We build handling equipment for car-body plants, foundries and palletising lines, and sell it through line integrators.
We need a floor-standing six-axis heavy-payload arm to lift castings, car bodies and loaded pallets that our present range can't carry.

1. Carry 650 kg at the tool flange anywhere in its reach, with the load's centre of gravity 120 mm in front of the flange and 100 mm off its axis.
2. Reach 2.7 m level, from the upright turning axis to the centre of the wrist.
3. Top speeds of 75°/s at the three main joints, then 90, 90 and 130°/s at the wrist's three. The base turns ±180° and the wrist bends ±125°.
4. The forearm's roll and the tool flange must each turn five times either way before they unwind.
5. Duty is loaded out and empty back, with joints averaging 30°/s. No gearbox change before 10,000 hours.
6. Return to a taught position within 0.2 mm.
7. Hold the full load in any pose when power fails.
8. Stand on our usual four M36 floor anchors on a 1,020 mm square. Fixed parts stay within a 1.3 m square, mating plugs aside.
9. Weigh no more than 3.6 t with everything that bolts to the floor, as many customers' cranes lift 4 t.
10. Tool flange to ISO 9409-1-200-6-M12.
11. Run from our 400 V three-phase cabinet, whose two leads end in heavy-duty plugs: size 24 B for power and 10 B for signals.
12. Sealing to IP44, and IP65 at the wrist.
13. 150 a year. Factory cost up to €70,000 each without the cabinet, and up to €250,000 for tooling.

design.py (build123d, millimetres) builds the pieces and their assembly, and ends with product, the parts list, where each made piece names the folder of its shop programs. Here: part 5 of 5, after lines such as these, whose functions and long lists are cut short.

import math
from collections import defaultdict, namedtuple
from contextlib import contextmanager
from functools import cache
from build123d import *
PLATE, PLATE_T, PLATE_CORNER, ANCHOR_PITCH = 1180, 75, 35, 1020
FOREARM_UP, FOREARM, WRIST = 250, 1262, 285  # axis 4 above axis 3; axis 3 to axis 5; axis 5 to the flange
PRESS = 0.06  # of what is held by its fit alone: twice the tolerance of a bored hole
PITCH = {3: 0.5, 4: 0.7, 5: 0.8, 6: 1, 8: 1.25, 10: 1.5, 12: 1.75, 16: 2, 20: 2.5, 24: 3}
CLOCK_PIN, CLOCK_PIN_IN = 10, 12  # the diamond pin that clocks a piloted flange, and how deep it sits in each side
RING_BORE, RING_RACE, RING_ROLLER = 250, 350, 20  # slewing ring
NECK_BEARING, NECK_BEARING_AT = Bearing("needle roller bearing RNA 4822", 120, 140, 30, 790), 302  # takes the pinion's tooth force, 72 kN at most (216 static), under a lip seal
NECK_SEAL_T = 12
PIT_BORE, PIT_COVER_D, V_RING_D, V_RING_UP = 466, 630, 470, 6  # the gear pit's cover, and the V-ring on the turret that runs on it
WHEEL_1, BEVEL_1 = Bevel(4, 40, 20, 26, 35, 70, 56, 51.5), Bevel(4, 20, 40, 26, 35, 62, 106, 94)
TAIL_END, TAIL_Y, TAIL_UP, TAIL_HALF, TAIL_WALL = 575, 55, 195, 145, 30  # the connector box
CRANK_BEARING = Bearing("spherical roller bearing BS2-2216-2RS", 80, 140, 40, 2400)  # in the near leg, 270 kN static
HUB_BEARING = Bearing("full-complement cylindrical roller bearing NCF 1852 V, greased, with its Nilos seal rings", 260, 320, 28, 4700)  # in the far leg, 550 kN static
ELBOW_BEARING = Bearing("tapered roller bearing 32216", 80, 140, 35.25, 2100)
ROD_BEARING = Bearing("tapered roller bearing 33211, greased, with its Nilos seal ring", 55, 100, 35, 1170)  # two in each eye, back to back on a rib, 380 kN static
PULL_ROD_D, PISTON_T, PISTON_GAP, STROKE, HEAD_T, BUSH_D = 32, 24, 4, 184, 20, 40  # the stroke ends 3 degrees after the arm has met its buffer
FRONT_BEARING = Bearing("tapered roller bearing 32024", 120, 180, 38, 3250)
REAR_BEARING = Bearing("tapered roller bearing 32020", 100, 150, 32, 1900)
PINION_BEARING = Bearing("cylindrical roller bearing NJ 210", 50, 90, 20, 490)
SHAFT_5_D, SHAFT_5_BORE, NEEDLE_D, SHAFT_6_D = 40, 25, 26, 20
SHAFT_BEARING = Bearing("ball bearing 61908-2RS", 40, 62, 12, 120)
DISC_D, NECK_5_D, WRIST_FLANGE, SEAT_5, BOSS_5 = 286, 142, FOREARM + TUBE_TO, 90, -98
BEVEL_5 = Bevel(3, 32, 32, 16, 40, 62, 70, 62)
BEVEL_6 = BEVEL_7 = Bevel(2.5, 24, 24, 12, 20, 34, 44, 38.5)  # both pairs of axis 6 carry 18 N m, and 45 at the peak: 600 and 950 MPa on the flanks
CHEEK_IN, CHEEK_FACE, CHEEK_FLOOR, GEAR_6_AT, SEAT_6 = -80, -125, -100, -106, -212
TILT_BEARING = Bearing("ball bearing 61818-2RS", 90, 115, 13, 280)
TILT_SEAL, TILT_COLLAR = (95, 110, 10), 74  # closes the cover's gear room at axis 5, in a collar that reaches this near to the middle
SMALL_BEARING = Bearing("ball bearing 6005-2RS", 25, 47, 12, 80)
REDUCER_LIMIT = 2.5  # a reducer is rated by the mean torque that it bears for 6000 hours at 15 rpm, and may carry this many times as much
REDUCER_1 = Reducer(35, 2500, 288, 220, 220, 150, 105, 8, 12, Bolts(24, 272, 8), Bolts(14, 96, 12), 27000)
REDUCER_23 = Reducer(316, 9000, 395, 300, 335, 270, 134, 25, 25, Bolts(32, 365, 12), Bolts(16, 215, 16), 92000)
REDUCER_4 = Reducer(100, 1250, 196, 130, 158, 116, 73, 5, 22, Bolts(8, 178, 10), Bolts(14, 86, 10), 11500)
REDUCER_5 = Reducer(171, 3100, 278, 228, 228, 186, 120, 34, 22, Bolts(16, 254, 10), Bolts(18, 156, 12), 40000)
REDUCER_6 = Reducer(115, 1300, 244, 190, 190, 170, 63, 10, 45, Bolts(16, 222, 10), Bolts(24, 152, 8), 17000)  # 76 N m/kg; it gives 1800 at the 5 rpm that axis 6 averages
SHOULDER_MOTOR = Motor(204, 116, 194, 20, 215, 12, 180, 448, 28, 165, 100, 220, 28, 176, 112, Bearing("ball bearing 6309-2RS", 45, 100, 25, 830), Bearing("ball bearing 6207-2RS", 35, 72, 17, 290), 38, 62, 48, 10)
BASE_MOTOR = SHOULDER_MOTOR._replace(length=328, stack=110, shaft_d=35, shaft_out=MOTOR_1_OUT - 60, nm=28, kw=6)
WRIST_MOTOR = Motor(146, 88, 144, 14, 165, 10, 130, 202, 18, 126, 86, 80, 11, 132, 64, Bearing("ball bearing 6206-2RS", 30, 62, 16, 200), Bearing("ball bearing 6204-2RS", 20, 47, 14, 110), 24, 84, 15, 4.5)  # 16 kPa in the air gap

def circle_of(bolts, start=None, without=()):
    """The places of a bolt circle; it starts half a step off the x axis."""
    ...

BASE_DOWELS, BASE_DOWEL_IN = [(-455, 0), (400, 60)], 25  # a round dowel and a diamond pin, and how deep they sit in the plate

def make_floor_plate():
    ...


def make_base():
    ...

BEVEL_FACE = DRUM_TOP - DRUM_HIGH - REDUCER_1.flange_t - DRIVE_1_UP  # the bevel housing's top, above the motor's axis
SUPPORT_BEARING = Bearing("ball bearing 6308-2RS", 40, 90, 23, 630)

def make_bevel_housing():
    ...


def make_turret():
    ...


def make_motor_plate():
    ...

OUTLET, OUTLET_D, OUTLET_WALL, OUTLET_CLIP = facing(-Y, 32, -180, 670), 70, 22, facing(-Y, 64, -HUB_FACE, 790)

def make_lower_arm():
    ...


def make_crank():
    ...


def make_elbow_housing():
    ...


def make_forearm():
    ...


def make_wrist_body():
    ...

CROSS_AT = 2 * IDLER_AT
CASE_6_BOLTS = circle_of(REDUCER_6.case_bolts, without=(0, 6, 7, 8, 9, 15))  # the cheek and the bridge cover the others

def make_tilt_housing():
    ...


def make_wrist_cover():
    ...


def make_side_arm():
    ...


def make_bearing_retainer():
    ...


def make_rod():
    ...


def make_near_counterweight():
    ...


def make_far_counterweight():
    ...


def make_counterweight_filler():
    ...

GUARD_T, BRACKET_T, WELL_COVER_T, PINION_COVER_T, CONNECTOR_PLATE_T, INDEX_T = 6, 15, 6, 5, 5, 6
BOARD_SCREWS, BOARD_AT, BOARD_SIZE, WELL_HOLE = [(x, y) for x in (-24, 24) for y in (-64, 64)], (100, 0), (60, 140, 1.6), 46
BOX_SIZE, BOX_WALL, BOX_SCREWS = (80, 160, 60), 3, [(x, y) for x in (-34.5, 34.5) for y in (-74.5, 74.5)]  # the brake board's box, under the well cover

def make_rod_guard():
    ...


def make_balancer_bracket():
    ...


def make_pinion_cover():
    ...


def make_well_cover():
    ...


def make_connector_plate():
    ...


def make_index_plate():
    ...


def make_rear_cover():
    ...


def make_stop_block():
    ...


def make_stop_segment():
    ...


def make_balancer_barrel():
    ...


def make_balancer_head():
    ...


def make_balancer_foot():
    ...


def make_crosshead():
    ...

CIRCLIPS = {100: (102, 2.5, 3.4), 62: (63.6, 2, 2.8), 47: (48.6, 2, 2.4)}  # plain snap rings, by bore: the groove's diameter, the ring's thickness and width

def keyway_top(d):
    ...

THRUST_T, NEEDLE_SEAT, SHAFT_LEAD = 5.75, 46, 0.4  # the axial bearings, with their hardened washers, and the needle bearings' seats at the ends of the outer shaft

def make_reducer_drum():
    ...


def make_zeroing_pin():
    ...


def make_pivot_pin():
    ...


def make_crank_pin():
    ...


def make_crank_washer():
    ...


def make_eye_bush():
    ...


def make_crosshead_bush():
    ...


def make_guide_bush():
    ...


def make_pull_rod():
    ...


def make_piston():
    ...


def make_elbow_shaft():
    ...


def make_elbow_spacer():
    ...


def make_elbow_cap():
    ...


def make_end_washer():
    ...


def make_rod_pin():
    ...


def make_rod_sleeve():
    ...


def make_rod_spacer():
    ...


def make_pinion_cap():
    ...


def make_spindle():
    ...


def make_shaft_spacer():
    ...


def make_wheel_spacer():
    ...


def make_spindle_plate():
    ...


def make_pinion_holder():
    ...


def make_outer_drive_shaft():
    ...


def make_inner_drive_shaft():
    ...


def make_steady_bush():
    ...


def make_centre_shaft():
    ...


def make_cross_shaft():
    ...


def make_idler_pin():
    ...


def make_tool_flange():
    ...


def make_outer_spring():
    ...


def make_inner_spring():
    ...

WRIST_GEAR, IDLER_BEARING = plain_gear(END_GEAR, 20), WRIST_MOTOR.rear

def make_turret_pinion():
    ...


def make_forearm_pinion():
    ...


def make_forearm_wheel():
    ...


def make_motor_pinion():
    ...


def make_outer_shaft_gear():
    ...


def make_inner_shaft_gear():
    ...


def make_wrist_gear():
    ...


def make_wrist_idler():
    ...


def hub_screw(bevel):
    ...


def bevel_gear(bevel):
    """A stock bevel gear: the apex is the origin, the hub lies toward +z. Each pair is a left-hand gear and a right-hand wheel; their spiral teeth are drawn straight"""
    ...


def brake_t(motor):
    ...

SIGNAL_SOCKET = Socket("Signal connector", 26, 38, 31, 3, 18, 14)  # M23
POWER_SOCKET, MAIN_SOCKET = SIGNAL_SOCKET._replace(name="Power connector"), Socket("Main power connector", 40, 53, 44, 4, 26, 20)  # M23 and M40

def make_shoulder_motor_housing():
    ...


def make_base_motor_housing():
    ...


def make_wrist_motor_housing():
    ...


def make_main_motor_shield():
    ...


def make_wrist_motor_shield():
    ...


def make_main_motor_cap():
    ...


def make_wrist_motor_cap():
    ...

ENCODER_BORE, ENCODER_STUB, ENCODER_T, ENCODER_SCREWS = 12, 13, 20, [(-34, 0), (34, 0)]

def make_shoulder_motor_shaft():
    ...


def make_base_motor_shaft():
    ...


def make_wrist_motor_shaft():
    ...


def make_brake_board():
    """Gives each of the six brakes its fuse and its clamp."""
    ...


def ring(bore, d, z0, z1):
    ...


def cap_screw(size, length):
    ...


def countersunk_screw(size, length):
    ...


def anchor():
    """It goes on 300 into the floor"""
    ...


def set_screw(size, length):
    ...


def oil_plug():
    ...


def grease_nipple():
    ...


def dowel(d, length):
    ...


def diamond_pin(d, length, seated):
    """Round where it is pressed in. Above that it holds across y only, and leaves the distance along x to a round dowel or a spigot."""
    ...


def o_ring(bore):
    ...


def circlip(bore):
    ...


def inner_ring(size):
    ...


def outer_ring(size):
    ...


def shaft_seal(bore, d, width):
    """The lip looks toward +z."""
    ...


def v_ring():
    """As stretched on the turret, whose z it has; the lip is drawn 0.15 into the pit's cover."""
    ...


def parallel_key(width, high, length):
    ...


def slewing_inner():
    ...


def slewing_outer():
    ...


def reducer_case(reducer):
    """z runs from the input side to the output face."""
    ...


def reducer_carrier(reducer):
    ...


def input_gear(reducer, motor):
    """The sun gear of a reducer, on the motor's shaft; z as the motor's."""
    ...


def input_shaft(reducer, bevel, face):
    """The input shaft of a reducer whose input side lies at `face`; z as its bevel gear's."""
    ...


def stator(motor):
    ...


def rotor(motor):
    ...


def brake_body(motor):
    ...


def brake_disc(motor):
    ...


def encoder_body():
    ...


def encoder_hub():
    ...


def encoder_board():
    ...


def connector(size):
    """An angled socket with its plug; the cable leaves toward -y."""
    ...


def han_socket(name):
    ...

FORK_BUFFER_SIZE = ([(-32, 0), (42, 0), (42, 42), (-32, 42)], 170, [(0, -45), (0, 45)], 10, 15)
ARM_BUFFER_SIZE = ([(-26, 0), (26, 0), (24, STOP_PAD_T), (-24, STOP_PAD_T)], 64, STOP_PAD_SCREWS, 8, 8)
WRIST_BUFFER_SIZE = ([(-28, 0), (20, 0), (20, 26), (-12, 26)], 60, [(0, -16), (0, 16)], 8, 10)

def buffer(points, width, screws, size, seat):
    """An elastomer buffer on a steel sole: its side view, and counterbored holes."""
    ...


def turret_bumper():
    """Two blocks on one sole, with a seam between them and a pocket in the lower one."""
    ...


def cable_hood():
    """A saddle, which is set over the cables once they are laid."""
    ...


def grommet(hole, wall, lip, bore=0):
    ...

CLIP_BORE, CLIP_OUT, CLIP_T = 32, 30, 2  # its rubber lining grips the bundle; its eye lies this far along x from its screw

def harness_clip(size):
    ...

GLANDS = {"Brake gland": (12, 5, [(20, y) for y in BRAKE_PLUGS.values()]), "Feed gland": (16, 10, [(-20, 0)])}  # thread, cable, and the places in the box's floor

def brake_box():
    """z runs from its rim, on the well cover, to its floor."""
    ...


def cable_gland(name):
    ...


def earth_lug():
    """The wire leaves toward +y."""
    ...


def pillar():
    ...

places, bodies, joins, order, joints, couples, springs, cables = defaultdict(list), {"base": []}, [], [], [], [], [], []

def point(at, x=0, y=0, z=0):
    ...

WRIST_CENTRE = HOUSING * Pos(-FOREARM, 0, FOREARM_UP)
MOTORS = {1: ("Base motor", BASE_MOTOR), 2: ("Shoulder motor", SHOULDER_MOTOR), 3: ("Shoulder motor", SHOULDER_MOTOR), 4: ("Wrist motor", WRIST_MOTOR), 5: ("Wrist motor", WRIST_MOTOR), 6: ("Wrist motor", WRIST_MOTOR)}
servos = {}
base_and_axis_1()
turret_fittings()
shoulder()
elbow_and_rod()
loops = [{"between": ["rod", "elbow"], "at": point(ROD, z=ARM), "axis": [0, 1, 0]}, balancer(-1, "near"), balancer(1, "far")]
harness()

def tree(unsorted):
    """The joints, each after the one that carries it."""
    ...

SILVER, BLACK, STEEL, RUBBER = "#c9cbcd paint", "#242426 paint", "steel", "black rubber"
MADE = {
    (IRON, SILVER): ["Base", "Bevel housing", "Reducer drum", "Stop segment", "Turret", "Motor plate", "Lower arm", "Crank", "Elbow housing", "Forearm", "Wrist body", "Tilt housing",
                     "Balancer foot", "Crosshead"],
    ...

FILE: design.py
pieces = {name: {"folder": name.lower().replace(" ", "_"), "material": material, "finish": finish} for (material, finish), names in MADE.items() for name in names}


def bought(name, sold_as, grams, finish=STEEL, material="steel", **more):
    pieces[name] = {"bought": sold_as, "finish": finish, "material": material, "grams": round(grams, 1 if grams < 10 else None), **more}


def threads(male, d, at, z0, z1, pitch=None):
    return [{"male": male, "d": d, "pitch": pitch or PITCH[d], "from": [x, y, z0], "to": [x, y, z1]} for x, y in at]


BEARINGS = {"Main motor front bearing": SHOULDER_MOTOR.front, "Main motor rear bearing": SHOULDER_MOTOR.rear, "Wrist motor front bearing": WRIST_MOTOR.front, "Wrist motor rear bearing": WRIST_MOTOR.rear,
            "Support bearing": SUPPORT_BEARING, "Elbow bearing": ELBOW_BEARING, "Crank bearing": CRANK_BEARING, "Hub bearing": HUB_BEARING, "Rod bearing": ROD_BEARING, "Spindle front bearing": FRONT_BEARING, "Spindle rear bearing": REAR_BEARING,
            "Pinion bearing": PINION_BEARING, "Shaft bearing": SHAFT_BEARING, "Tilt bearing": TILT_BEARING, "Wrist bearing": SMALL_BEARING, "Idler bearing": IDLER_BEARING}
REDUCERS = {"Turret reducer": (REDUCER_1, 1340), "Shoulder reducer": (REDUCER_23, 2230), "Forearm reducer": (REDUCER_4, 280), "Tilt reducer": (REDUCER_5, 1570),
            "Flange reducer": (REDUCER_6, 360)}  # with the grams of the input shaft
BEVELS = {"Turret bevel pinion": (BEVEL_1, "left", 1000), "Turret bevel wheel": (WHEEL_1, "right", 2600), "Tilt bevel gear": (BEVEL_5, "left", 800), "Tilt bevel wheel": (BEVEL_5, "right", 800),
          "Centre bevel gear": (BEVEL_6, "left", 230), "Centre bevel wheel": (BEVEL_6, "right", 230), "Flange bevel gear": (BEVEL_7, "left", 230), "Flange bevel wheel": (BEVEL_7, "right", 230)}
TILTS = {REDUCER_1: 4, REDUCER_23: 15, REDUCER_4: 2.5, REDUCER_5: 6, REDUCER_6: 3.5}  # the lasting tilting moment that each allows
SCREW_STANDARDS = {"Screw": "ISO4762", "Set screw": "ISO4026", "Countersunk screw": "ISO10642"}
SEALS = {"Main motor seal": (45, 100, 10), "Wrist motor seal": (30, 62, 10), "Spindle seal": (140, 180, 12), "Elbow seal": (70, 90, 10),
         "Neck seal": (NECK_BEARING.bore, NECK_BEARING.d, NECK_SEAL_T), "Tilt seal": TILT_SEAL, "Holder seal": (SHAFT_5_D, SHAFT_BEARING.d, 7), "Gear case seal": (48, 62, 8), "Inner shaft seal": (SHAFT_6_D, NEEDLE_D, 4)}


def list_bought():
    for name, b in BEARINGS.items():
        for which, share in (("inner", 0.35), ("outer", 0.65)):
            bought(f"{name} {which} ring", f"{b.name}, {b.bore} x {b.d} x {b.width}", share * b.grams)
    for name, (r, sun) in REDUCERS.items():
        for which, grams in (("case", 0.43 * r.grams), ("carrier", 0.57 * r.grams - sun), ("input", sun)):
            bought(f"{name} {which}", f"cycloidal reducer {r.ratio}:1, {r.rated} N m mean at 15 rpm and {round(r.rated * 3 ** 0.3, -2):.0f} at 5 rpm, {REDUCER_LIMIT * r.rated:.0f} N m allowed, with seals and main bearings for {TILTS[r]} kN m",
                   grams, BLACK if r is REDUCER_6 else STEEL)
    pieces["Flange reducer case"]["threads"] = threads(False, REDUCER_6.case_bolts.size, CASE_6_BOLTS, REDUCER_6.flange_at, REDUCER_6.flange_at + 18)
    pieces["Tilt reducer carrier"]["threads"] = threads(False, 12, circle_of(REDUCER_5.out_bolts), REDUCER_5.length, REDUCER_5.length - 24)
    for name, (b, hand, grams) in BEVELS.items():
        size = hub_screw(b).d
        thread = {"male": False, "d": size, "pitch": PITCH[size], "from": [b.hub / 2, 0, b.screw], "to": [keyway_top(b.bore), 0, b.screw]}
        bought(name, f"stock spiral bevel gear, {hand} hand, 35 degrees, hardened and ground, module {b.module}, {b.teeth} teeth, keyed bore {b.bore}, tapped for a set screw", grams, threads=[thread])
    for name, (bore, d, width) in SEALS.items():
        bought(name, f"shaft seal {'DIN 3760' if width > 4 else 'for needle bearings'}, NBR, {bore} x {d} x {width}", (d * d - bore * bore) * width / 700, RUBBER, "rubber NBR")
    bought("Pit seal", f"V-ring seal, type L, NBR, free bore about 10 % under the {V_RING_D} shaft that it is stretched on", 60, RUBBER, "rubber NBR")
    for kind, m in dict(MOTORS.values()).items():
        sold_as, steel = f"frameless servomotor {m.stator} x {m.stack}, 400 V, {m.kw} kW lasting, {m.nm} N m at standstill and twice that for 5 s, with thermistor", math.pi / 4 * m.stack * 0.0076
        bought(f"{kind} stator", sold_as, steel * (m.stator ** 2 - m.rotor ** 2), "copper")
        bought(f"{kind} rotor", sold_as, steel * (m.rotor ** 2 - (m.front.bore + 8) ** 2))
    for size, m, torque, grams in (("Main motor", SHOULDER_MOTOR, 80, 4200), ("Wrist motor", WRIST_MOTOR, 26, 1200)):
        sold_as = f"spring-applied brake {torque} N m, 24 V 24 W"
        bought(f"{size} brake", sold_as, grams, "zinc steel", threads=threads(False, 3, ENCODER_SCREWS, brake_t(m), brake_t(m) - 8))
        bought(f"{size} brake disc", sold_as, grams / 10)
    for name, bore in (("Main motor circlip", SHOULDER_MOTOR.front.d), ("Wrist motor circlip", WRIST_MOTOR.front.d), ("Idler circlip", IDLER_BEARING.d)):
        _, t, width = CIRCLIPS[bore]
        bought(name, f"circlip for a bore, plain, {bore} x {t}", 0.023 * bore * t * width, "blackened steel", "spring steel", flexible=True)
    for name, grams, finish in (("Encoder", 110, "black plastic"), ("Encoder hub", 20, STEEL), ("Encoder board", 12, "green plastic")):
        bought(name, "multi-turn absolute encoder 58, 19 bit, 5 V, blind hollow shaft for a central screw", grams, finish, "aluminium")
    for name, grams in (("Slewing inner ring", 27000), ("Slewing gear ring", 31000)):
        bought(name, f"crossed-roller slewing bearing 250 x 462, rollers {RING_ROLLER}, 315 kN dynamic, sealed, outer gear module 6, 75 teeth, hardened and ground", grams)
    for name, sold_as, grams in (("Main power connector", "M40 flange socket with keyed plug, power, three phases and earth, 630 V 70 A", 520),
                                 ("Power connector", "M23 flange socket with keyed plug, power, three phases and earth, 630 V 30 A", 160),
                                 ("Signal connector", "M23 flange socket with keyed plug, signal, 17 poles", 160)):
        bought(name, f"angled {sold_as}, with its gasket", grams, BLACK, "zinc")
    for name, rating, grams in (("Power socket", "24 B, modular, 6 poles 70 A, 12 poles 40 A and earth, 690 V", 480), ("Signal socket", "10 B, 72 poles 5 A", 220)):
        bought(name, f"heavy-duty bulkhead socket, size {rating}", grams, "grey paint", "aluminium")
    for name, grams in (("Fork buffer", 900), ("Turret bumper", 1100), ("Arm buffer", 240), ("Wrist buffer", 140)):
        bought(name, f"polyurethane {name.lower()} on a steel sole", grams, "#2c2c2e plastic", "PA6")
    bought("Cable hood", "cable saddle clamp, 28 x 30, with a slit rubber liner", 60, "black plastic", "PA6")
    for name, sold_as, grams in (("Grommet", f"slit sealing grommet {WELL_HOLE} x {WELL_COVER_T} with strain relief, which clamps a {CLIP_BORE} bundle", 30), ("Base grommet", "cable sleeve 40 x 30", 20), ("Edge guard", f"slit cable sleeve {OUTLET_D} x {OUTLET_WALL}", 45)):
        bought(name, sold_as, grams, RUBBER, "rubber NBR")
    for name in ("Turret harness clip", "Arm harness clip"):
        bought(name, f"rubber-lined P-clip DIN 3016, {CLIP_BORE} x 20", 40, "zinc steel")
    bought("Brake box", "die-cast enclosure with its gasket, IP66, {1} x {0} x {2}, tapped for glands".format(*BOX_SIZE), 330, "grey paint", "aluminium",
           threads=threads(False, 4, BOX_SCREWS, 0, 10) + [t for d, _, at in GLANDS.values() for t in threads(False, d, at, BOX_SIZE[2], BOX_SIZE[2] - BOX_WALL, 1.5)])
    for name, (d, bore, _) in GLANDS.items():
        bought(name, f"cable gland M{d} x 1.5, IP68, for a {bore} cable", 1.2 * d, "brass", "brass", threads=threads(True, d, [(0, 0)], 0, -6, 1.5))
    bought("Earth lug", "ring terminal M6, 16 mm2, on a bare spot", 2.4, "tin", "copper")
    bought("Gear washer", "washer 6.4 x 25 x 1.5", 5.4, "zinc steel")
    bought("Pillar", "hexagon spacer M4 x 20", 5, "brass", "brass", threads=threads(False, 4, [(0, 0)], 0, 20))
    bought("Needle bearing", "drawn-cup needle bearing HK 2020, 20 x 26 x 20", 19)
    bought("Neck bearing", f"{NECK_BEARING.name}, {NECK_BEARING.bore} x {NECK_BEARING.d} x {NECK_BEARING.width}", NECK_BEARING.grams)
    bought("Thrust ring", f"axial needle bearing AXK 2035 between hardened washers AS and LS, 20 x 35 x {THRUST_T}", 26)
    bought("Grease nipple", "grease nipple DIN 71412 A M6", 3, "zinc steel", threads=threads(True, 6, [(0, 0)], 0, -5))
    bought("Oil plug", "screw plug DIN 908 M20 x 1.5 with its seal", 60, threads=threads(True, 20, [(0, 0)], 0, -14, 1.5))
    bought("Anchor screw", "floor anchor M36 with its nut", 1300, threads=threads(True, 36, [(0, 0)], 0, -PLATE_T - 6, 4))
    bought("Anchor washer", "washer 37 x 76 x 6", 160)
    for name in places:
        kind, _, size = name.rpartition(" ")
        if kind == "Key":
            bought(name, f"parallel key DIN 6885 A {size}", math.prod(map(int, size.split("x"))) * 0.0072)
        elif kind == "Dowel":
            pieces[name] = {"bought": f"ISO2338 {size}"}
        elif kind == "Diamond pin":
            d, length = map(int, size.split("x"))
            bought(name, f"diamond locating pin {size}, straight shank m6, hardened and ground", d * d * length * 0.0047)
        elif kind == "O-ring":
            pieces[name] = {"bought": f"ORING {size}", "finish": RUBBER, "material": "rubber NBR"}
        elif size.startswith("M24"):
            bought(name, f"socket cap screw {size}, 12.9", 380, threads=threads(True, 24, [(0, 0)], 0, -int(size[4:])))
        elif kind in SCREW_STANDARDS:
            pieces[name] = {"bought": f"{SCREW_STANDARDS[kind]} {size}", "finish": "zinc steel"}


list_bought()


def copies(name, shape):
    return [at * shape for at in places[name]]


def drive(axis, rated, peak, speed, shared=None):
    return {"joint": f"axis {axis}", "by": servos[axis][2], "rated": rated, "peak": peak, "speed": speed, "brake": True, **({"with": f"axis {shared}"} if shared else {})}


def move(seconds, *angles):
    return {"move": {f"axis {k}": angle for k, angle in enumerate(angles, 1)}, "seconds": seconds}


if __name__ == "__main__":
    assembly = Compound(children=[
        *copies("Floor plate", make_floor_plate()),  # Floor plate
        *copies("Base", make_base()),  # Base
        *copies("Turret pinion", make_turret_pinion()),  # Turret pinion
        *copies("Reducer drum", make_reducer_drum()),  # Reducer drum
        *copies("Bevel housing", make_bevel_housing()),  # Bevel housing
        *copies("Stop block", make_stop_block()),  # Stop block
        *copies("Zeroing pin", make_zeroing_pin()),  # Zeroing pin
        *copies("Pinion cover", make_pinion_cover()),  # Pinion cover
        *copies("Stop segment", make_stop_segment()),  # Stop segment
        *copies("Connector plate", make_connector_plate()),  # Connector plate
        *copies("Base motor housing", make_base_motor_housing()),  # Base motor housing
        *copies("Base motor shaft", make_base_motor_shaft()),  # Base motor shaft
        *copies("Main motor shield", make_main_motor_shield()),  # Main motor shield
        *copies("Main motor cap", make_main_motor_cap()),  # Main motor cap
        *copies("Turret", make_turret()),  # Turret
        *copies("Well cover", make_well_cover()),  # Well cover
        *copies("Brake board", make_brake_board()),  # Brake board
        *copies("Crank", make_crank()),  # Crank
        *copies("Lower arm", make_lower_arm()),  # Lower arm
        *copies("Crank pin", make_crank_pin()),  # Crank pin
        *copies("Crank washer", make_crank_washer()),  # Crank washer
        *copies("Motor plate", make_motor_plate()),  # Motor plate
        *copies("Shoulder motor housing", make_shoulder_motor_housing()),  # Shoulder motor housing
        *copies("Shoulder motor shaft", make_shoulder_motor_shaft()),  # Shoulder motor shaft
        *copies("Elbow housing", make_elbow_housing()),  # Elbow housing
        *copies("Spindle", make_spindle()),  # Spindle
        *copies("Wheel spacer", make_wheel_spacer()),  # Wheel spacer
        *copies("Forearm wheel", make_forearm_wheel()),  # Forearm wheel
        *copies("Spindle plate", make_spindle_plate()),  # Spindle plate
        *copies("Pinion cap", make_pinion_cap()),  # Pinion cap
        *copies("Forearm", make_forearm()),  # Forearm
        *copies("Index plate", make_index_plate()),  # Index plate
        *copies("Outer drive shaft", make_outer_drive_shaft()),  # Outer drive shaft
        *copies("Pinion holder", make_pinion_holder()),  # Pinion holder
        *copies("Shaft spacer", make_shaft_spacer()),  # Shaft spacer
        *copies("Inner drive shaft", make_inner_drive_shaft()),  # Inner drive shaft
        *copies("Steady bush", make_steady_bush()),  # Steady bush
        *copies("Outer shaft gear", make_outer_shaft_gear()),  # Outer shaft gear
        *copies("Inner shaft gear", make_inner_shaft_gear()),  # Inner shaft gear
        *copies("Rear cover", make_rear_cover()),  # Rear cover
        *copies("Forearm pinion", make_forearm_pinion()),  # Forearm pinion
        *copies("Wrist motor housing", make_wrist_motor_housing()),  # Wrist motor housing
        *copies("Wrist motor shaft", make_wrist_motor_shaft()),  # Wrist motor shaft
        *copies("Wrist motor shield", make_wrist_motor_shield()),  # Wrist motor shield
        *copies("Wrist motor cap", make_wrist_motor_cap()),  # Wrist motor cap
        *copies("Motor pinion", make_motor_pinion()),  # Motor pinion
        *copies("Wrist body", make_wrist_body()),  # Wrist body
        *copies("Centre shaft", make_centre_shaft()),  # Centre shaft
        *copies("Bearing retainer", make_bearing_retainer()),  # Bearing retainer
        *copies("Tilt housing", make_tilt_housing()),  # Tilt housing
        *copies("Cross shaft", make_cross_shaft()),  # Cross shaft
        *copies("Tool flange", make_tool_flange()),  # Tool flange
        *copies("Idler pin", make_idler_pin()),  # Idler pin
        *copies("Side arm", make_side_arm()),  # Side arm
        *copies("Wrist gear", make_wrist_gear()),  # Wrist gear
        *copies("Wrist idler", make_wrist_idler()),  # Wrist idler
        *copies("Wrist cover", make_wrist_cover()),  # Wrist cover
        *copies("Elbow shaft", make_elbow_shaft()),  # Elbow shaft
        *copies("Elbow spacer", make_elbow_spacer()),  # Elbow spacer
        *copies("Elbow cap", make_elbow_cap()),  # Elbow cap
        *copies("Rod", make_rod()),  # Rod
        *copies("Near counterweight", make_near_counterweight()),  # Near counterweight
        *copies("Counterweight filler", make_counterweight_filler()),  # Counterweight filler
        *copies("Far counterweight", make_far_counterweight()),  # Far counterweight
        *copies("Rod guard", make_rod_guard()),  # Rod guard
        *copies("Rod pin", make_rod_pin()),  # Rod pin
        *copies("Rod sleeve", make_rod_sleeve()),  # Rod sleeve
        *copies("Rod spacer", make_rod_spacer()),  # Rod spacer
        *copies("Balancer foot", make_balancer_foot()),  # Balancer foot
        *copies("Eye bush", make_eye_bush()),  # Eye bush
        *copies("Balancer barrel", make_balancer_barrel()),  # Balancer barrel
        *copies("Pull rod", make_pull_rod()),  # Pull rod
        *copies("Piston", make_piston()),  # Piston
        *copies("Inner spring", make_inner_spring()),  # Inner spring
        *copies("Outer spring", make_outer_spring()),  # Outer spring
        *copies("Balancer head", make_balancer_head()),  # Balancer head
        *copies("Guide bush", make_guide_bush()),  # Guide bush
        *copies("Crosshead", make_crosshead()),  # Crosshead
        *copies("Crosshead bush", make_crosshead_bush()),  # Crosshead bush
        *copies("Balancer bracket", make_balancer_bracket()),  # Balancer bracket
        *copies("Pivot pin", make_pivot_pin()),  # Pivot pin
        *copies("End washer", make_end_washer()),  # End washer
        *copies("Anchor washer", ring(37, 76, 0, 6)),  # Anchor washer
        *copies("Anchor screw", anchor()),  # Anchor screw
        *copies("Dowel 20x45", dowel(20, 45)),  # Dowel 20x45
        *copies("Diamond pin 20x45", diamond_pin(20, 45, BASE_DOWEL_IN)),  # Diamond pin 20x45
        *copies("Turret reducer case", reducer_case(REDUCER_1)),  # Turret reducer case
        *copies("Turret reducer carrier", reducer_carrier(REDUCER_1)),  # Turret reducer carrier
        *copies("Turret reducer input", input_shaft(REDUCER_1, WHEEL_1, BEVEL_FACE - REDUCER_1.flange_at)),  # Turret reducer input
        *copies("O-ring 220x3", o_ring(220)),  # O-ring 220x3
        *copies("Turret bevel wheel", bevel_gear(WHEEL_1)),  # Turret bevel wheel
        *copies("Neck bearing", ring(NECK_BEARING.bore + 0.02, NECK_BEARING.d, 0, NECK_BEARING.width)),  # Neck bearing
        *copies("Neck seal", shaft_seal(*SEALS["Neck seal"])),  # Neck seal
        *copies("Grease nipple", grease_nipple()),  # Grease nipple
        *copies("Oil plug", oil_plug()),  # Oil plug
        *copies("Earth lug", earth_lug()),  # Earth lug
        *copies("Base grommet", grommet(40, TAIL_WALL, 6)),  # Base grommet
        *copies("Power socket", han_socket("Power socket")),  # Power socket
        *copies("Signal socket", han_socket("Signal socket")),  # Signal socket
        *copies("O-ring 180x3", o_ring(180)),  # O-ring 180x3
        *copies("Base motor stator", stator(BASE_MOTOR)),  # Base motor stator
        *copies("Base motor rotor", rotor(BASE_MOTOR)),  # Base motor rotor
        *copies("Main motor rear bearing inner ring", inner_ring(BEARINGS["Main motor rear bearing"])),  # Main motor rear bearing inner ring
        *copies("Main motor rear bearing outer ring", outer_ring(BEARINGS["Main motor rear bearing"])),  # Main motor rear bearing outer ring
        *copies("Main motor front bearing inner ring", inner_ring(BEARINGS["Main motor front bearing"])),  # Main motor front bearing inner ring
        *copies("Main motor front bearing outer ring", outer_ring(BEARINGS["Main motor front bearing"])),  # Main motor front bearing outer ring
        *copies("Main motor circlip", circlip(SHOULDER_MOTOR.front.d)),  # Main motor circlip
        *copies("Main motor seal", shaft_seal(*SEALS["Main motor seal"])),  # Main motor seal
        *copies("Main motor brake", brake_body(SHOULDER_MOTOR)),  # Main motor brake
        *copies("Main motor brake disc", brake_disc(SHOULDER_MOTOR)),  # Main motor brake disc
        *copies("Encoder", encoder_body()),  # Encoder
        *copies("Encoder board", encoder_board()),  # Encoder board
        *copies("Encoder hub", encoder_hub()),  # Encoder hub
        *copies("Main power connector", connector(MAIN_SOCKET)),  # Main power connector
        *copies("Power connector", connector(POWER_SOCKET)),  # Power connector
        *copies("Signal connector", connector(SIGNAL_SOCKET)),  # Signal connector
        *copies("Support bearing inner ring", inner_ring(BEARINGS["Support bearing"])),  # Support bearing inner ring
        *copies("Support bearing outer ring", outer_ring(BEARINGS["Support bearing"])),  # Support bearing outer ring
        *copies("Turret bevel pinion", bevel_gear(BEVEL_1)),  # Turret bevel pinion
        *copies("Slewing inner ring", slewing_inner()),  # Slewing inner ring
        *copies("Slewing gear ring", slewing_outer()),  # Slewing gear ring
        *copies("Pit seal", v_ring()),  # Pit seal
        *copies("Diamond pin 10x24", diamond_pin(CLOCK_PIN, 2 * CLOCK_PIN_IN, CLOCK_PIN_IN)),  # Diamond pin 10x24
        *copies("Grommet", grommet(WELL_HOLE, WELL_COVER_T, 5, CLIP_BORE)),  # Grommet
        *copies("Pillar", pillar()),  # Pillar
        *copies("Brake box", brake_box()),  # Brake box
        *copies("Brake gland", cable_gland("Brake gland")),  # Brake gland
        *copies("Feed gland", cable_gland("Feed gland")),  # Feed gland
        *copies("Turret harness clip", harness_clip(10)),  # Turret harness clip
        *copies("Fork buffer", buffer(*FORK_BUFFER_SIZE)),  # Fork buffer
        *copies("Turret bumper", turret_bumper()),  # Turret bumper
        *copies("Arm buffer", buffer(*ARM_BUFFER_SIZE)),  # Arm buffer
        *copies("Cable hood", cable_hood()),  # Cable hood
        *copies("Crank bearing inner ring", inner_ring(BEARINGS["Crank bearing"])),  # Crank bearing inner ring
        *copies("Crank bearing outer ring", outer_ring(BEARINGS["Crank bearing"])),  # Crank bearing outer ring
        *copies("Hub bearing inner ring", inner_ring(BEARINGS["Hub bearing"])),  # Hub bearing inner ring
        *copies("Hub bearing outer ring", outer_ring(BEARINGS["Hub bearing"])),  # Hub bearing outer ring
        *copies("Edge guard", grommet(OUTLET_D, OUTLET_WALL, 8)),  # Edge guard
        *copies("Arm harness clip", harness_clip(8)),  # Arm harness clip
        *copies("Shoulder reducer case", reducer_case(REDUCER_23)),  # Shoulder reducer case
        *copies("Shoulder reducer carrier", reducer_carrier(REDUCER_23)),  # Shoulder reducer carrier
        *copies("O-ring 300x3", o_ring(300)),  # O-ring 300x3
        *copies("Dowel 8x30", dowel(8, 30)),  # Dowel 8x30
        *copies("Shoulder motor stator", stator(SHOULDER_MOTOR)),  # Shoulder motor stator
        *copies("Shoulder motor rotor", rotor(SHOULDER_MOTOR)),  # Shoulder motor rotor
        *copies("Shoulder reducer input", input_gear(REDUCER_23, SHOULDER_MOTOR)),  # Shoulder reducer input
        *copies("Spindle front bearing inner ring", inner_ring(BEARINGS["Spindle front bearing"])),  # Spindle front bearing inner ring
        *copies("Spindle front bearing outer ring", outer_ring(BEARINGS["Spindle front bearing"])),  # Spindle front bearing outer ring
        *copies("Spindle seal", shaft_seal(*SEALS["Spindle seal"])),  # Spindle seal
        *copies("Spindle rear bearing inner ring", inner_ring(BEARINGS["Spindle rear bearing"])),  # Spindle rear bearing inner ring
        *copies("Spindle rear bearing outer ring", outer_ring(BEARINGS["Spindle rear bearing"])),  # Spindle rear bearing outer ring
        *copies("Shaft bearing inner ring", inner_ring(BEARINGS["Shaft bearing"])),  # Shaft bearing inner ring
        *copies("Shaft bearing outer ring", outer_ring(BEARINGS["Shaft bearing"])),  # Shaft bearing outer ring
        *copies("Pinion bearing inner ring", inner_ring(BEARINGS["Pinion bearing"])),  # Pinion bearing inner ring
        *copies("Pinion bearing outer ring", outer_ring(BEARINGS["Pinion bearing"])),  # Pinion bearing outer ring
        *copies("O-ring 90x3", o_ring(90)),  # O-ring 90x3
        *copies("O-ring 150x3", o_ring(150)),  # O-ring 150x3
        *copies("Tilt bevel gear", bevel_gear(BEVEL_5)),  # Tilt bevel gear
        *copies("Tilt bevel wheel", bevel_gear(BEVEL_5)),  # Tilt bevel wheel
        *copies("Holder seal", shaft_seal(*SEALS["Holder seal"])),  # Holder seal
        *copies("Gear case seal", shaft_seal(*SEALS["Gear case seal"])),  # Gear case seal
        *copies("Inner shaft seal", shaft_seal(*SEALS["Inner shaft seal"])),  # Inner shaft seal
        *copies("Needle bearing", ring(SHAFT_6_D + 0.04, NEEDLE_D + PRESS, 0, 20)),  # Needle bearing
        *copies("Thrust ring", ring(SHAFT_6_D + 0.1, 35, 0, THRUST_T)),  # Thrust ring
        *copies("Centre bevel gear", bevel_gear(BEVEL_6)),  # Centre bevel gear
        *copies("Centre bevel wheel", bevel_gear(BEVEL_6)),  # Centre bevel wheel
        *copies("Gear washer", ring(6.4, 25, 0, 1.5)),  # Gear washer
        *copies("Dowel 10x40", dowel(10, 40)),  # Dowel 10x40
        *copies("Dowel 16x50", dowel(16, 50)),  # Dowel 16x50
        *copies("Forearm reducer case", reducer_case(REDUCER_4)),  # Forearm reducer case
        *copies("Forearm reducer carrier", reducer_carrier(REDUCER_4)),  # Forearm reducer carrier
        *copies("O-ring 130x3", o_ring(130)),  # O-ring 130x3
        *copies("Wrist motor stator", stator(WRIST_MOTOR)),  # Wrist motor stator
        *copies("Wrist motor rotor", rotor(WRIST_MOTOR)),  # Wrist motor rotor
        *copies("Wrist motor rear bearing inner ring", inner_ring(BEARINGS["Wrist motor rear bearing"])),  # Wrist motor rear bearing inner ring
        *copies("Wrist motor rear bearing outer ring", outer_ring(BEARINGS["Wrist motor rear bearing"])),  # Wrist motor rear bearing outer ring
        *copies("Wrist motor front bearing inner ring", inner_ring(BEARINGS["Wrist motor front bearing"])),  # Wrist motor front bearing inner ring
        *copies("Wrist motor front bearing outer ring", outer_ring(BEARINGS["Wrist motor front bearing"])),  # Wrist motor front bearing outer ring
        *copies("Wrist motor circlip", circlip(WRIST_MOTOR.front.d)),  # Wrist motor circlip
        *copies("Wrist motor seal", shaft_seal(*SEALS["Wrist motor seal"])),  # Wrist motor seal
        *copies("Wrist motor brake", brake_body(WRIST_MOTOR)),  # Wrist motor brake
        *copies("Wrist motor brake disc", brake_disc(WRIST_MOTOR)),  # Wrist motor brake disc
        *copies("Forearm reducer input", input_gear(REDUCER_4, WRIST_MOTOR)),  # Forearm reducer input
        *copies("Wrist bearing inner ring", inner_ring(BEARINGS["Wrist bearing"])),  # Wrist bearing inner ring
        *copies("Wrist bearing outer ring", outer_ring(BEARINGS["Wrist bearing"])),  # Wrist bearing outer ring
        *copies("O-ring 160x3", o_ring(160)),  # O-ring 160x3
        *copies("O-ring 228x3", o_ring(228)),  # O-ring 228x3
        *copies("Tilt reducer case", reducer_case(REDUCER_5)),  # Tilt reducer case
        *copies("Tilt reducer carrier", reducer_carrier(REDUCER_5)),  # Tilt reducer carrier
        *copies("Tilt reducer input", input_shaft(REDUCER_5, BEVEL_5, SEAT_5 - REDUCER_5.flange_at)),  # Tilt reducer input
        *copies("Tilt bearing inner ring", inner_ring(BEARINGS["Tilt bearing"])),  # Tilt bearing inner ring
        *copies("Tilt bearing outer ring", outer_ring(BEARINGS["Tilt bearing"])),  # Tilt bearing outer ring
        *copies("Flange bevel gear", bevel_gear(BEVEL_7)),  # Flange bevel gear
        *copies("Flange bevel wheel", bevel_gear(BEVEL_7)),  # Flange bevel wheel
        *copies("Tilt seal", shaft_seal(*SEALS["Tilt seal"])),  # Tilt seal
        *copies("O-ring 190x3", o_ring(190)),  # O-ring 190x3
        *copies("Flange reducer case", reducer_case(REDUCER_6)),  # Flange reducer case
        *copies("Flange reducer carrier", reducer_carrier(REDUCER_6)),  # Flange reducer carrier
        *copies("Flange reducer input", input_shaft(REDUCER_6, BEVEL_7, CROSS_AT - SEAT_6 - REDUCER_6.flange_at)),  # Flange reducer input
        *copies("Idler bearing inner ring", inner_ring(BEARINGS["Idler bearing"])),  # Idler bearing inner ring
        *copies("Idler bearing outer ring", outer_ring(BEARINGS["Idler bearing"])),  # Idler bearing outer ring
        *copies("Idler circlip", circlip(IDLER_BEARING.d)),  # Idler circlip
        *copies("Wrist buffer", buffer(*WRIST_BUFFER_SIZE)),  # Wrist buffer
        *copies("Elbow bearing inner ring", inner_ring(BEARINGS["Elbow bearing"])),  # Elbow bearing inner ring
        *copies("Elbow bearing outer ring", outer_ring(BEARINGS["Elbow bearing"])),  # Elbow bearing outer ring
        *copies("O-ring 140x3", o_ring(140)),  # O-ring 140x3
        *copies("Elbow seal", shaft_seal(*SEALS["Elbow seal"])),  # Elbow seal
        *copies("Rod bearing inner ring", inner_ring(BEARINGS["Rod bearing"])),  # Rod bearing inner ring
        *copies("Rod bearing outer ring", outer_ring(BEARINGS["Rod bearing"])),  # Rod bearing outer ring
        *copies("Countersunk screw M4x16", countersunk_screw(4, 16)),  # Countersunk screw M4x16
        *copies("Countersunk screw M6x25", countersunk_screw(6, 25)),  # Countersunk screw M6x25
        *copies("Key 6x6x14", parallel_key(6, 6, 14)),  # Key 6x6x14
        *copies("Key 6x6x18", parallel_key(6, 6, 18)),  # Key 6x6x18
        *copies("Key 6x6x28", parallel_key(6, 6, 28)),  # Key 6x6x28
        *copies("Key 8x7x18", parallel_key(8, 7, 18)),  # Key 8x7x18
        *copies("Key 8x7x25", parallel_key(8, 7, 25)),  # Key 8x7x25
        *copies("Key 8x7x36", parallel_key(8, 7, 36)),  # Key 8x7x36
        *copies("Key 10x8x18", parallel_key(10, 8, 18)),  # Key 10x8x18
        *copies("Key 10x8x36", parallel_key(10, 8, 36)),  # Key 10x8x36
        *copies("Set screw M4x4", set_screw(4, 4)),  # Set screw M4x4
        *copies("Set screw M6x6", set_screw(6, 6)),  # Set screw M6x6
        *copies("Set screw M6x8", set_screw(6, 8)),  # Set screw M6x8
        *copies("Set screw M6x10", set_screw(6, 10)),  # Set screw M6x10
        *copies("Set screw M6x12", set_screw(6, 12)),  # Set screw M6x12
        *copies("Set screw M10x10", set_screw(10, 10)),  # Set screw M10x10
        *copies("Set screw M12x35", set_screw(12, 35)),  # Set screw M12x35
        *copies("Screw M3x6", cap_screw(3, 6)),  # Screw M3x6
        *copies("Screw M3x8", cap_screw(3, 8)),  # Screw M3x8
        *copies("Screw M4x8", cap_screw(4, 8)),  # Screw M4x8
        *copies("Screw M4x10", cap_screw(4, 10)),  # Screw M4x10
        *copies("Screw M4x12", cap_screw(4, 12)),  # Screw M4x12
        *copies("Screw M5x12", cap_screw(5, 12)),  # Screw M5x12
        *copies("Screw M5x20", cap_screw(5, 20)),  # Screw M5x20
        *copies("Screw M5x30", cap_screw(5, 30)),  # Screw M5x30
        *copies("Screw M6x10", cap_screw(6, 10)),  # Screw M6x10
        *copies("Screw M6x12", cap_screw(6, 12)),  # Screw M6x12
        *copies("Screw M6x16", cap_screw(6, 16)),  # Screw M6x16
        *copies("Screw M6x20", cap_screw(6, 20)),  # Screw M6x20
        *copies("Screw M6x25", cap_screw(6, 25)),  # Screw M6x25
        *copies("Screw M6x45", cap_screw(6, 45)),  # Screw M6x45
        *copies("Screw M8x16", cap_screw(8, 16)),  # Screw M8x16
        *copies("Screw M8x20", cap_screw(8, 20)),  # Screw M8x20
        *copies("Screw M8x40", cap_screw(8, 40)),  # Screw M8x40
        *copies("Screw M8x140", cap_screw(8, 140)),  # Screw M8x140
        *copies("Screw M10x12", cap_screw(10, 12)),  # Screw M10x12
        *copies("Screw M10x20", cap_screw(10, 20)),  # Screw M10x20
        *copies("Screw M10x25", cap_screw(10, 25)),  # Screw M10x25
        *copies("Screw M10x30", cap_screw(10, 30)),  # Screw M10x30
        *copies("Screw M10x35", cap_screw(10, 35)),  # Screw M10x35
        *copies("Screw M10x40", cap_screw(10, 40)),  # Screw M10x40
        *copies("Screw M10x70", cap_screw(10, 70)),  # Screw M10x70
        *copies("Screw M12x30", cap_screw(12, 30)),  # Screw M12x30
        *copies("Screw M12x40", cap_screw(12, 40)),  # Screw M12x40
        *copies("Screw M12x45", cap_screw(12, 45)),  # Screw M12x45
        *copies("Screw M12x50", cap_screw(12, 50)),  # Screw M12x50
        *copies("Screw M12x55", cap_screw(12, 55)),  # Screw M12x55
        *copies("Screw M12x65", cap_screw(12, 65)),  # Screw M12x65
        *copies("Screw M12x75", cap_screw(12, 75)),  # Screw M12x75
        *copies("Screw M12x90", cap_screw(12, 90)),  # Screw M12x90
        *copies("Screw M16x35", cap_screw(16, 35)),  # Screw M16x35
        *copies("Screw M16x50", cap_screw(16, 50)),  # Screw M16x50
        *copies("Screw M16x55", cap_screw(16, 55)),  # Screw M16x55
        *copies("Screw M16x70", cap_screw(16, 70)),  # Screw M16x70
        *copies("Screw M16x100", cap_screw(16, 100)),  # Screw M16x100
        *copies("Screw M16x140", cap_screw(16, 140)),  # Screw M16x140
        *copies("Screw M20x260", cap_screw(20, 260)),  # Screw M20x260
        *copies("Screw M24x60", cap_screw(24, 60)),  # Screw M24x60
        *copies("Screw M24x90", cap_screw(24, 90)),  # Screw M24x90
    ])

    product = {
        "name": "Comau NJ 650-2.7 six-axis robot",
        "yearly": 150,

        "pieces": pieces,
        "bodies": bodies,
        "joins": joins,
        # These pairs of round dowels carry shear. Their holes are reamed through both pieces, once those are aligned and screwed together.
        "tolerances": {"together": [["Elbow housing", "Rear cover"], ["Motor plate", "Balancer bracket"], ["Tilt housing", "Side arm"]]},
        "joints": tree(joints),
        "loops": loops,
        "couples": couples,
        "springs": springs,
        "stops": [{"joint": f"{name} pull rods", "at": at, "between": between} for k, name in enumerate(("near", "far")) for at, between in
                  ((-PISTON_GAP, [f"Piston-{2 * k + 1}", f"Balancer foot-{k + 1}"]), (STROKE, [f"Pull rod-{2 * k + 1}", f"Guide bush-{2 * k + 1}"]))],
        # Rated is at most the motor's lasting torque x ratio x 0.85, and peak at most what the reducer allows. At full speed motor 1 runs at 3000 rpm, the others at 3800 to 4000.
        # With the load 480 from axis 5, axis 3 holds 12.4 kN m at most, and takes 5.1 more to reach full speed in half a second. That moment goes down the rod,
        # so axis 2 holds 14.6 kN m less the balancers' share: 11.2 at most, and 3.9 more to speed up. Both axes average 5 rpm or less, for which their reducers are rated 12.5 kN m;
        # with that worst load for half of the time, axis 3's lasts 12000 hours and axis 2's 17000. Lifting the full load at full speed takes 19 kW for under two seconds; over a cycle the motor gives under 10.
        "drives": [drive(1, 5300, 13250, 75), drive(2, 12500, 22500, 75), drive(3, 12500, 22500, 75, 2), drive(4, 3060, 7650, 90), drive(5, 3060, 7650, 90, 4), drive(6, 1770, 3250, 130, 5)],
        "tools": [{"on": "Tool flange-1", "at": point(WRIST_CENTRE, -WRIST), "payload_kg": 650}],
        # Supply rails, all from the controller's cabinet. Its two-channel stop circuit has the drives brake the arm, closes the brakes, and then takes the torque off.
        #   400 V three-phase, fused in the cabinet: one drive an axis, power socket, one cable to each stator. Holding and one-second peak currents are
        #     33 and 60 A (axes 2, 3: 70 A poles, M40, 10 mm2), 16 and 40 A (axis 1: 40 A poles, M40, 10 mm2), 11 and 25 A (axes 4 to 6: 40 A poles, M23, 2.5 mm2).
        #     Motors 2 to 6 are wound for 1.4 N m/A, and induce 340 V at 4000 rpm.
        #   Earth: a core in each motor's cable, and a wire from the power socket to a screw of its own on base, turret and lower arm.
        #   24 V, 6 A: each drive's brake output switches the plus lead of its own brake: signal socket, brake board in its IP66 box, a 2 A fuse, and a cable to the coil.
        #     The stop circuit's second channel opens the common return. A short to earth blows that fuse, and the brake closes.
        #     A 39 V clamp across each coil lets the brake close in about 40 ms, on a loss of power too.
        #   5 V, 0.2 A an axis: feedback input of its drive, signal socket, one cable to each encoder and winding thermistor.
        "cables": cables,
        "order": order,
        "show": [move(1.5, 0, 26, -14, 0, 60, 0), move(1.2, 0, -12, -10, 0, 94, 0), move(2, 110, -30, 0, 90, 40, 180), move(1.3, 110, 20, -12, 0, 64, 90), move(2, 0, 0, 0, 0, 0, 0)],
        "stands": False,  # it works behind a fence, as crank and rod are open
        "mounted": ["Floor plate-1", *(f"Anchor screw-{k}" for k in range(1, 5))],
        "spec": {"grams": 2450000 + 810000, "volts": 400, "ip": 44, "mates": [["Tool flange-1", "PCD 200"]]},  # the robot and its floor plate; the wrist alone is IP65
    }
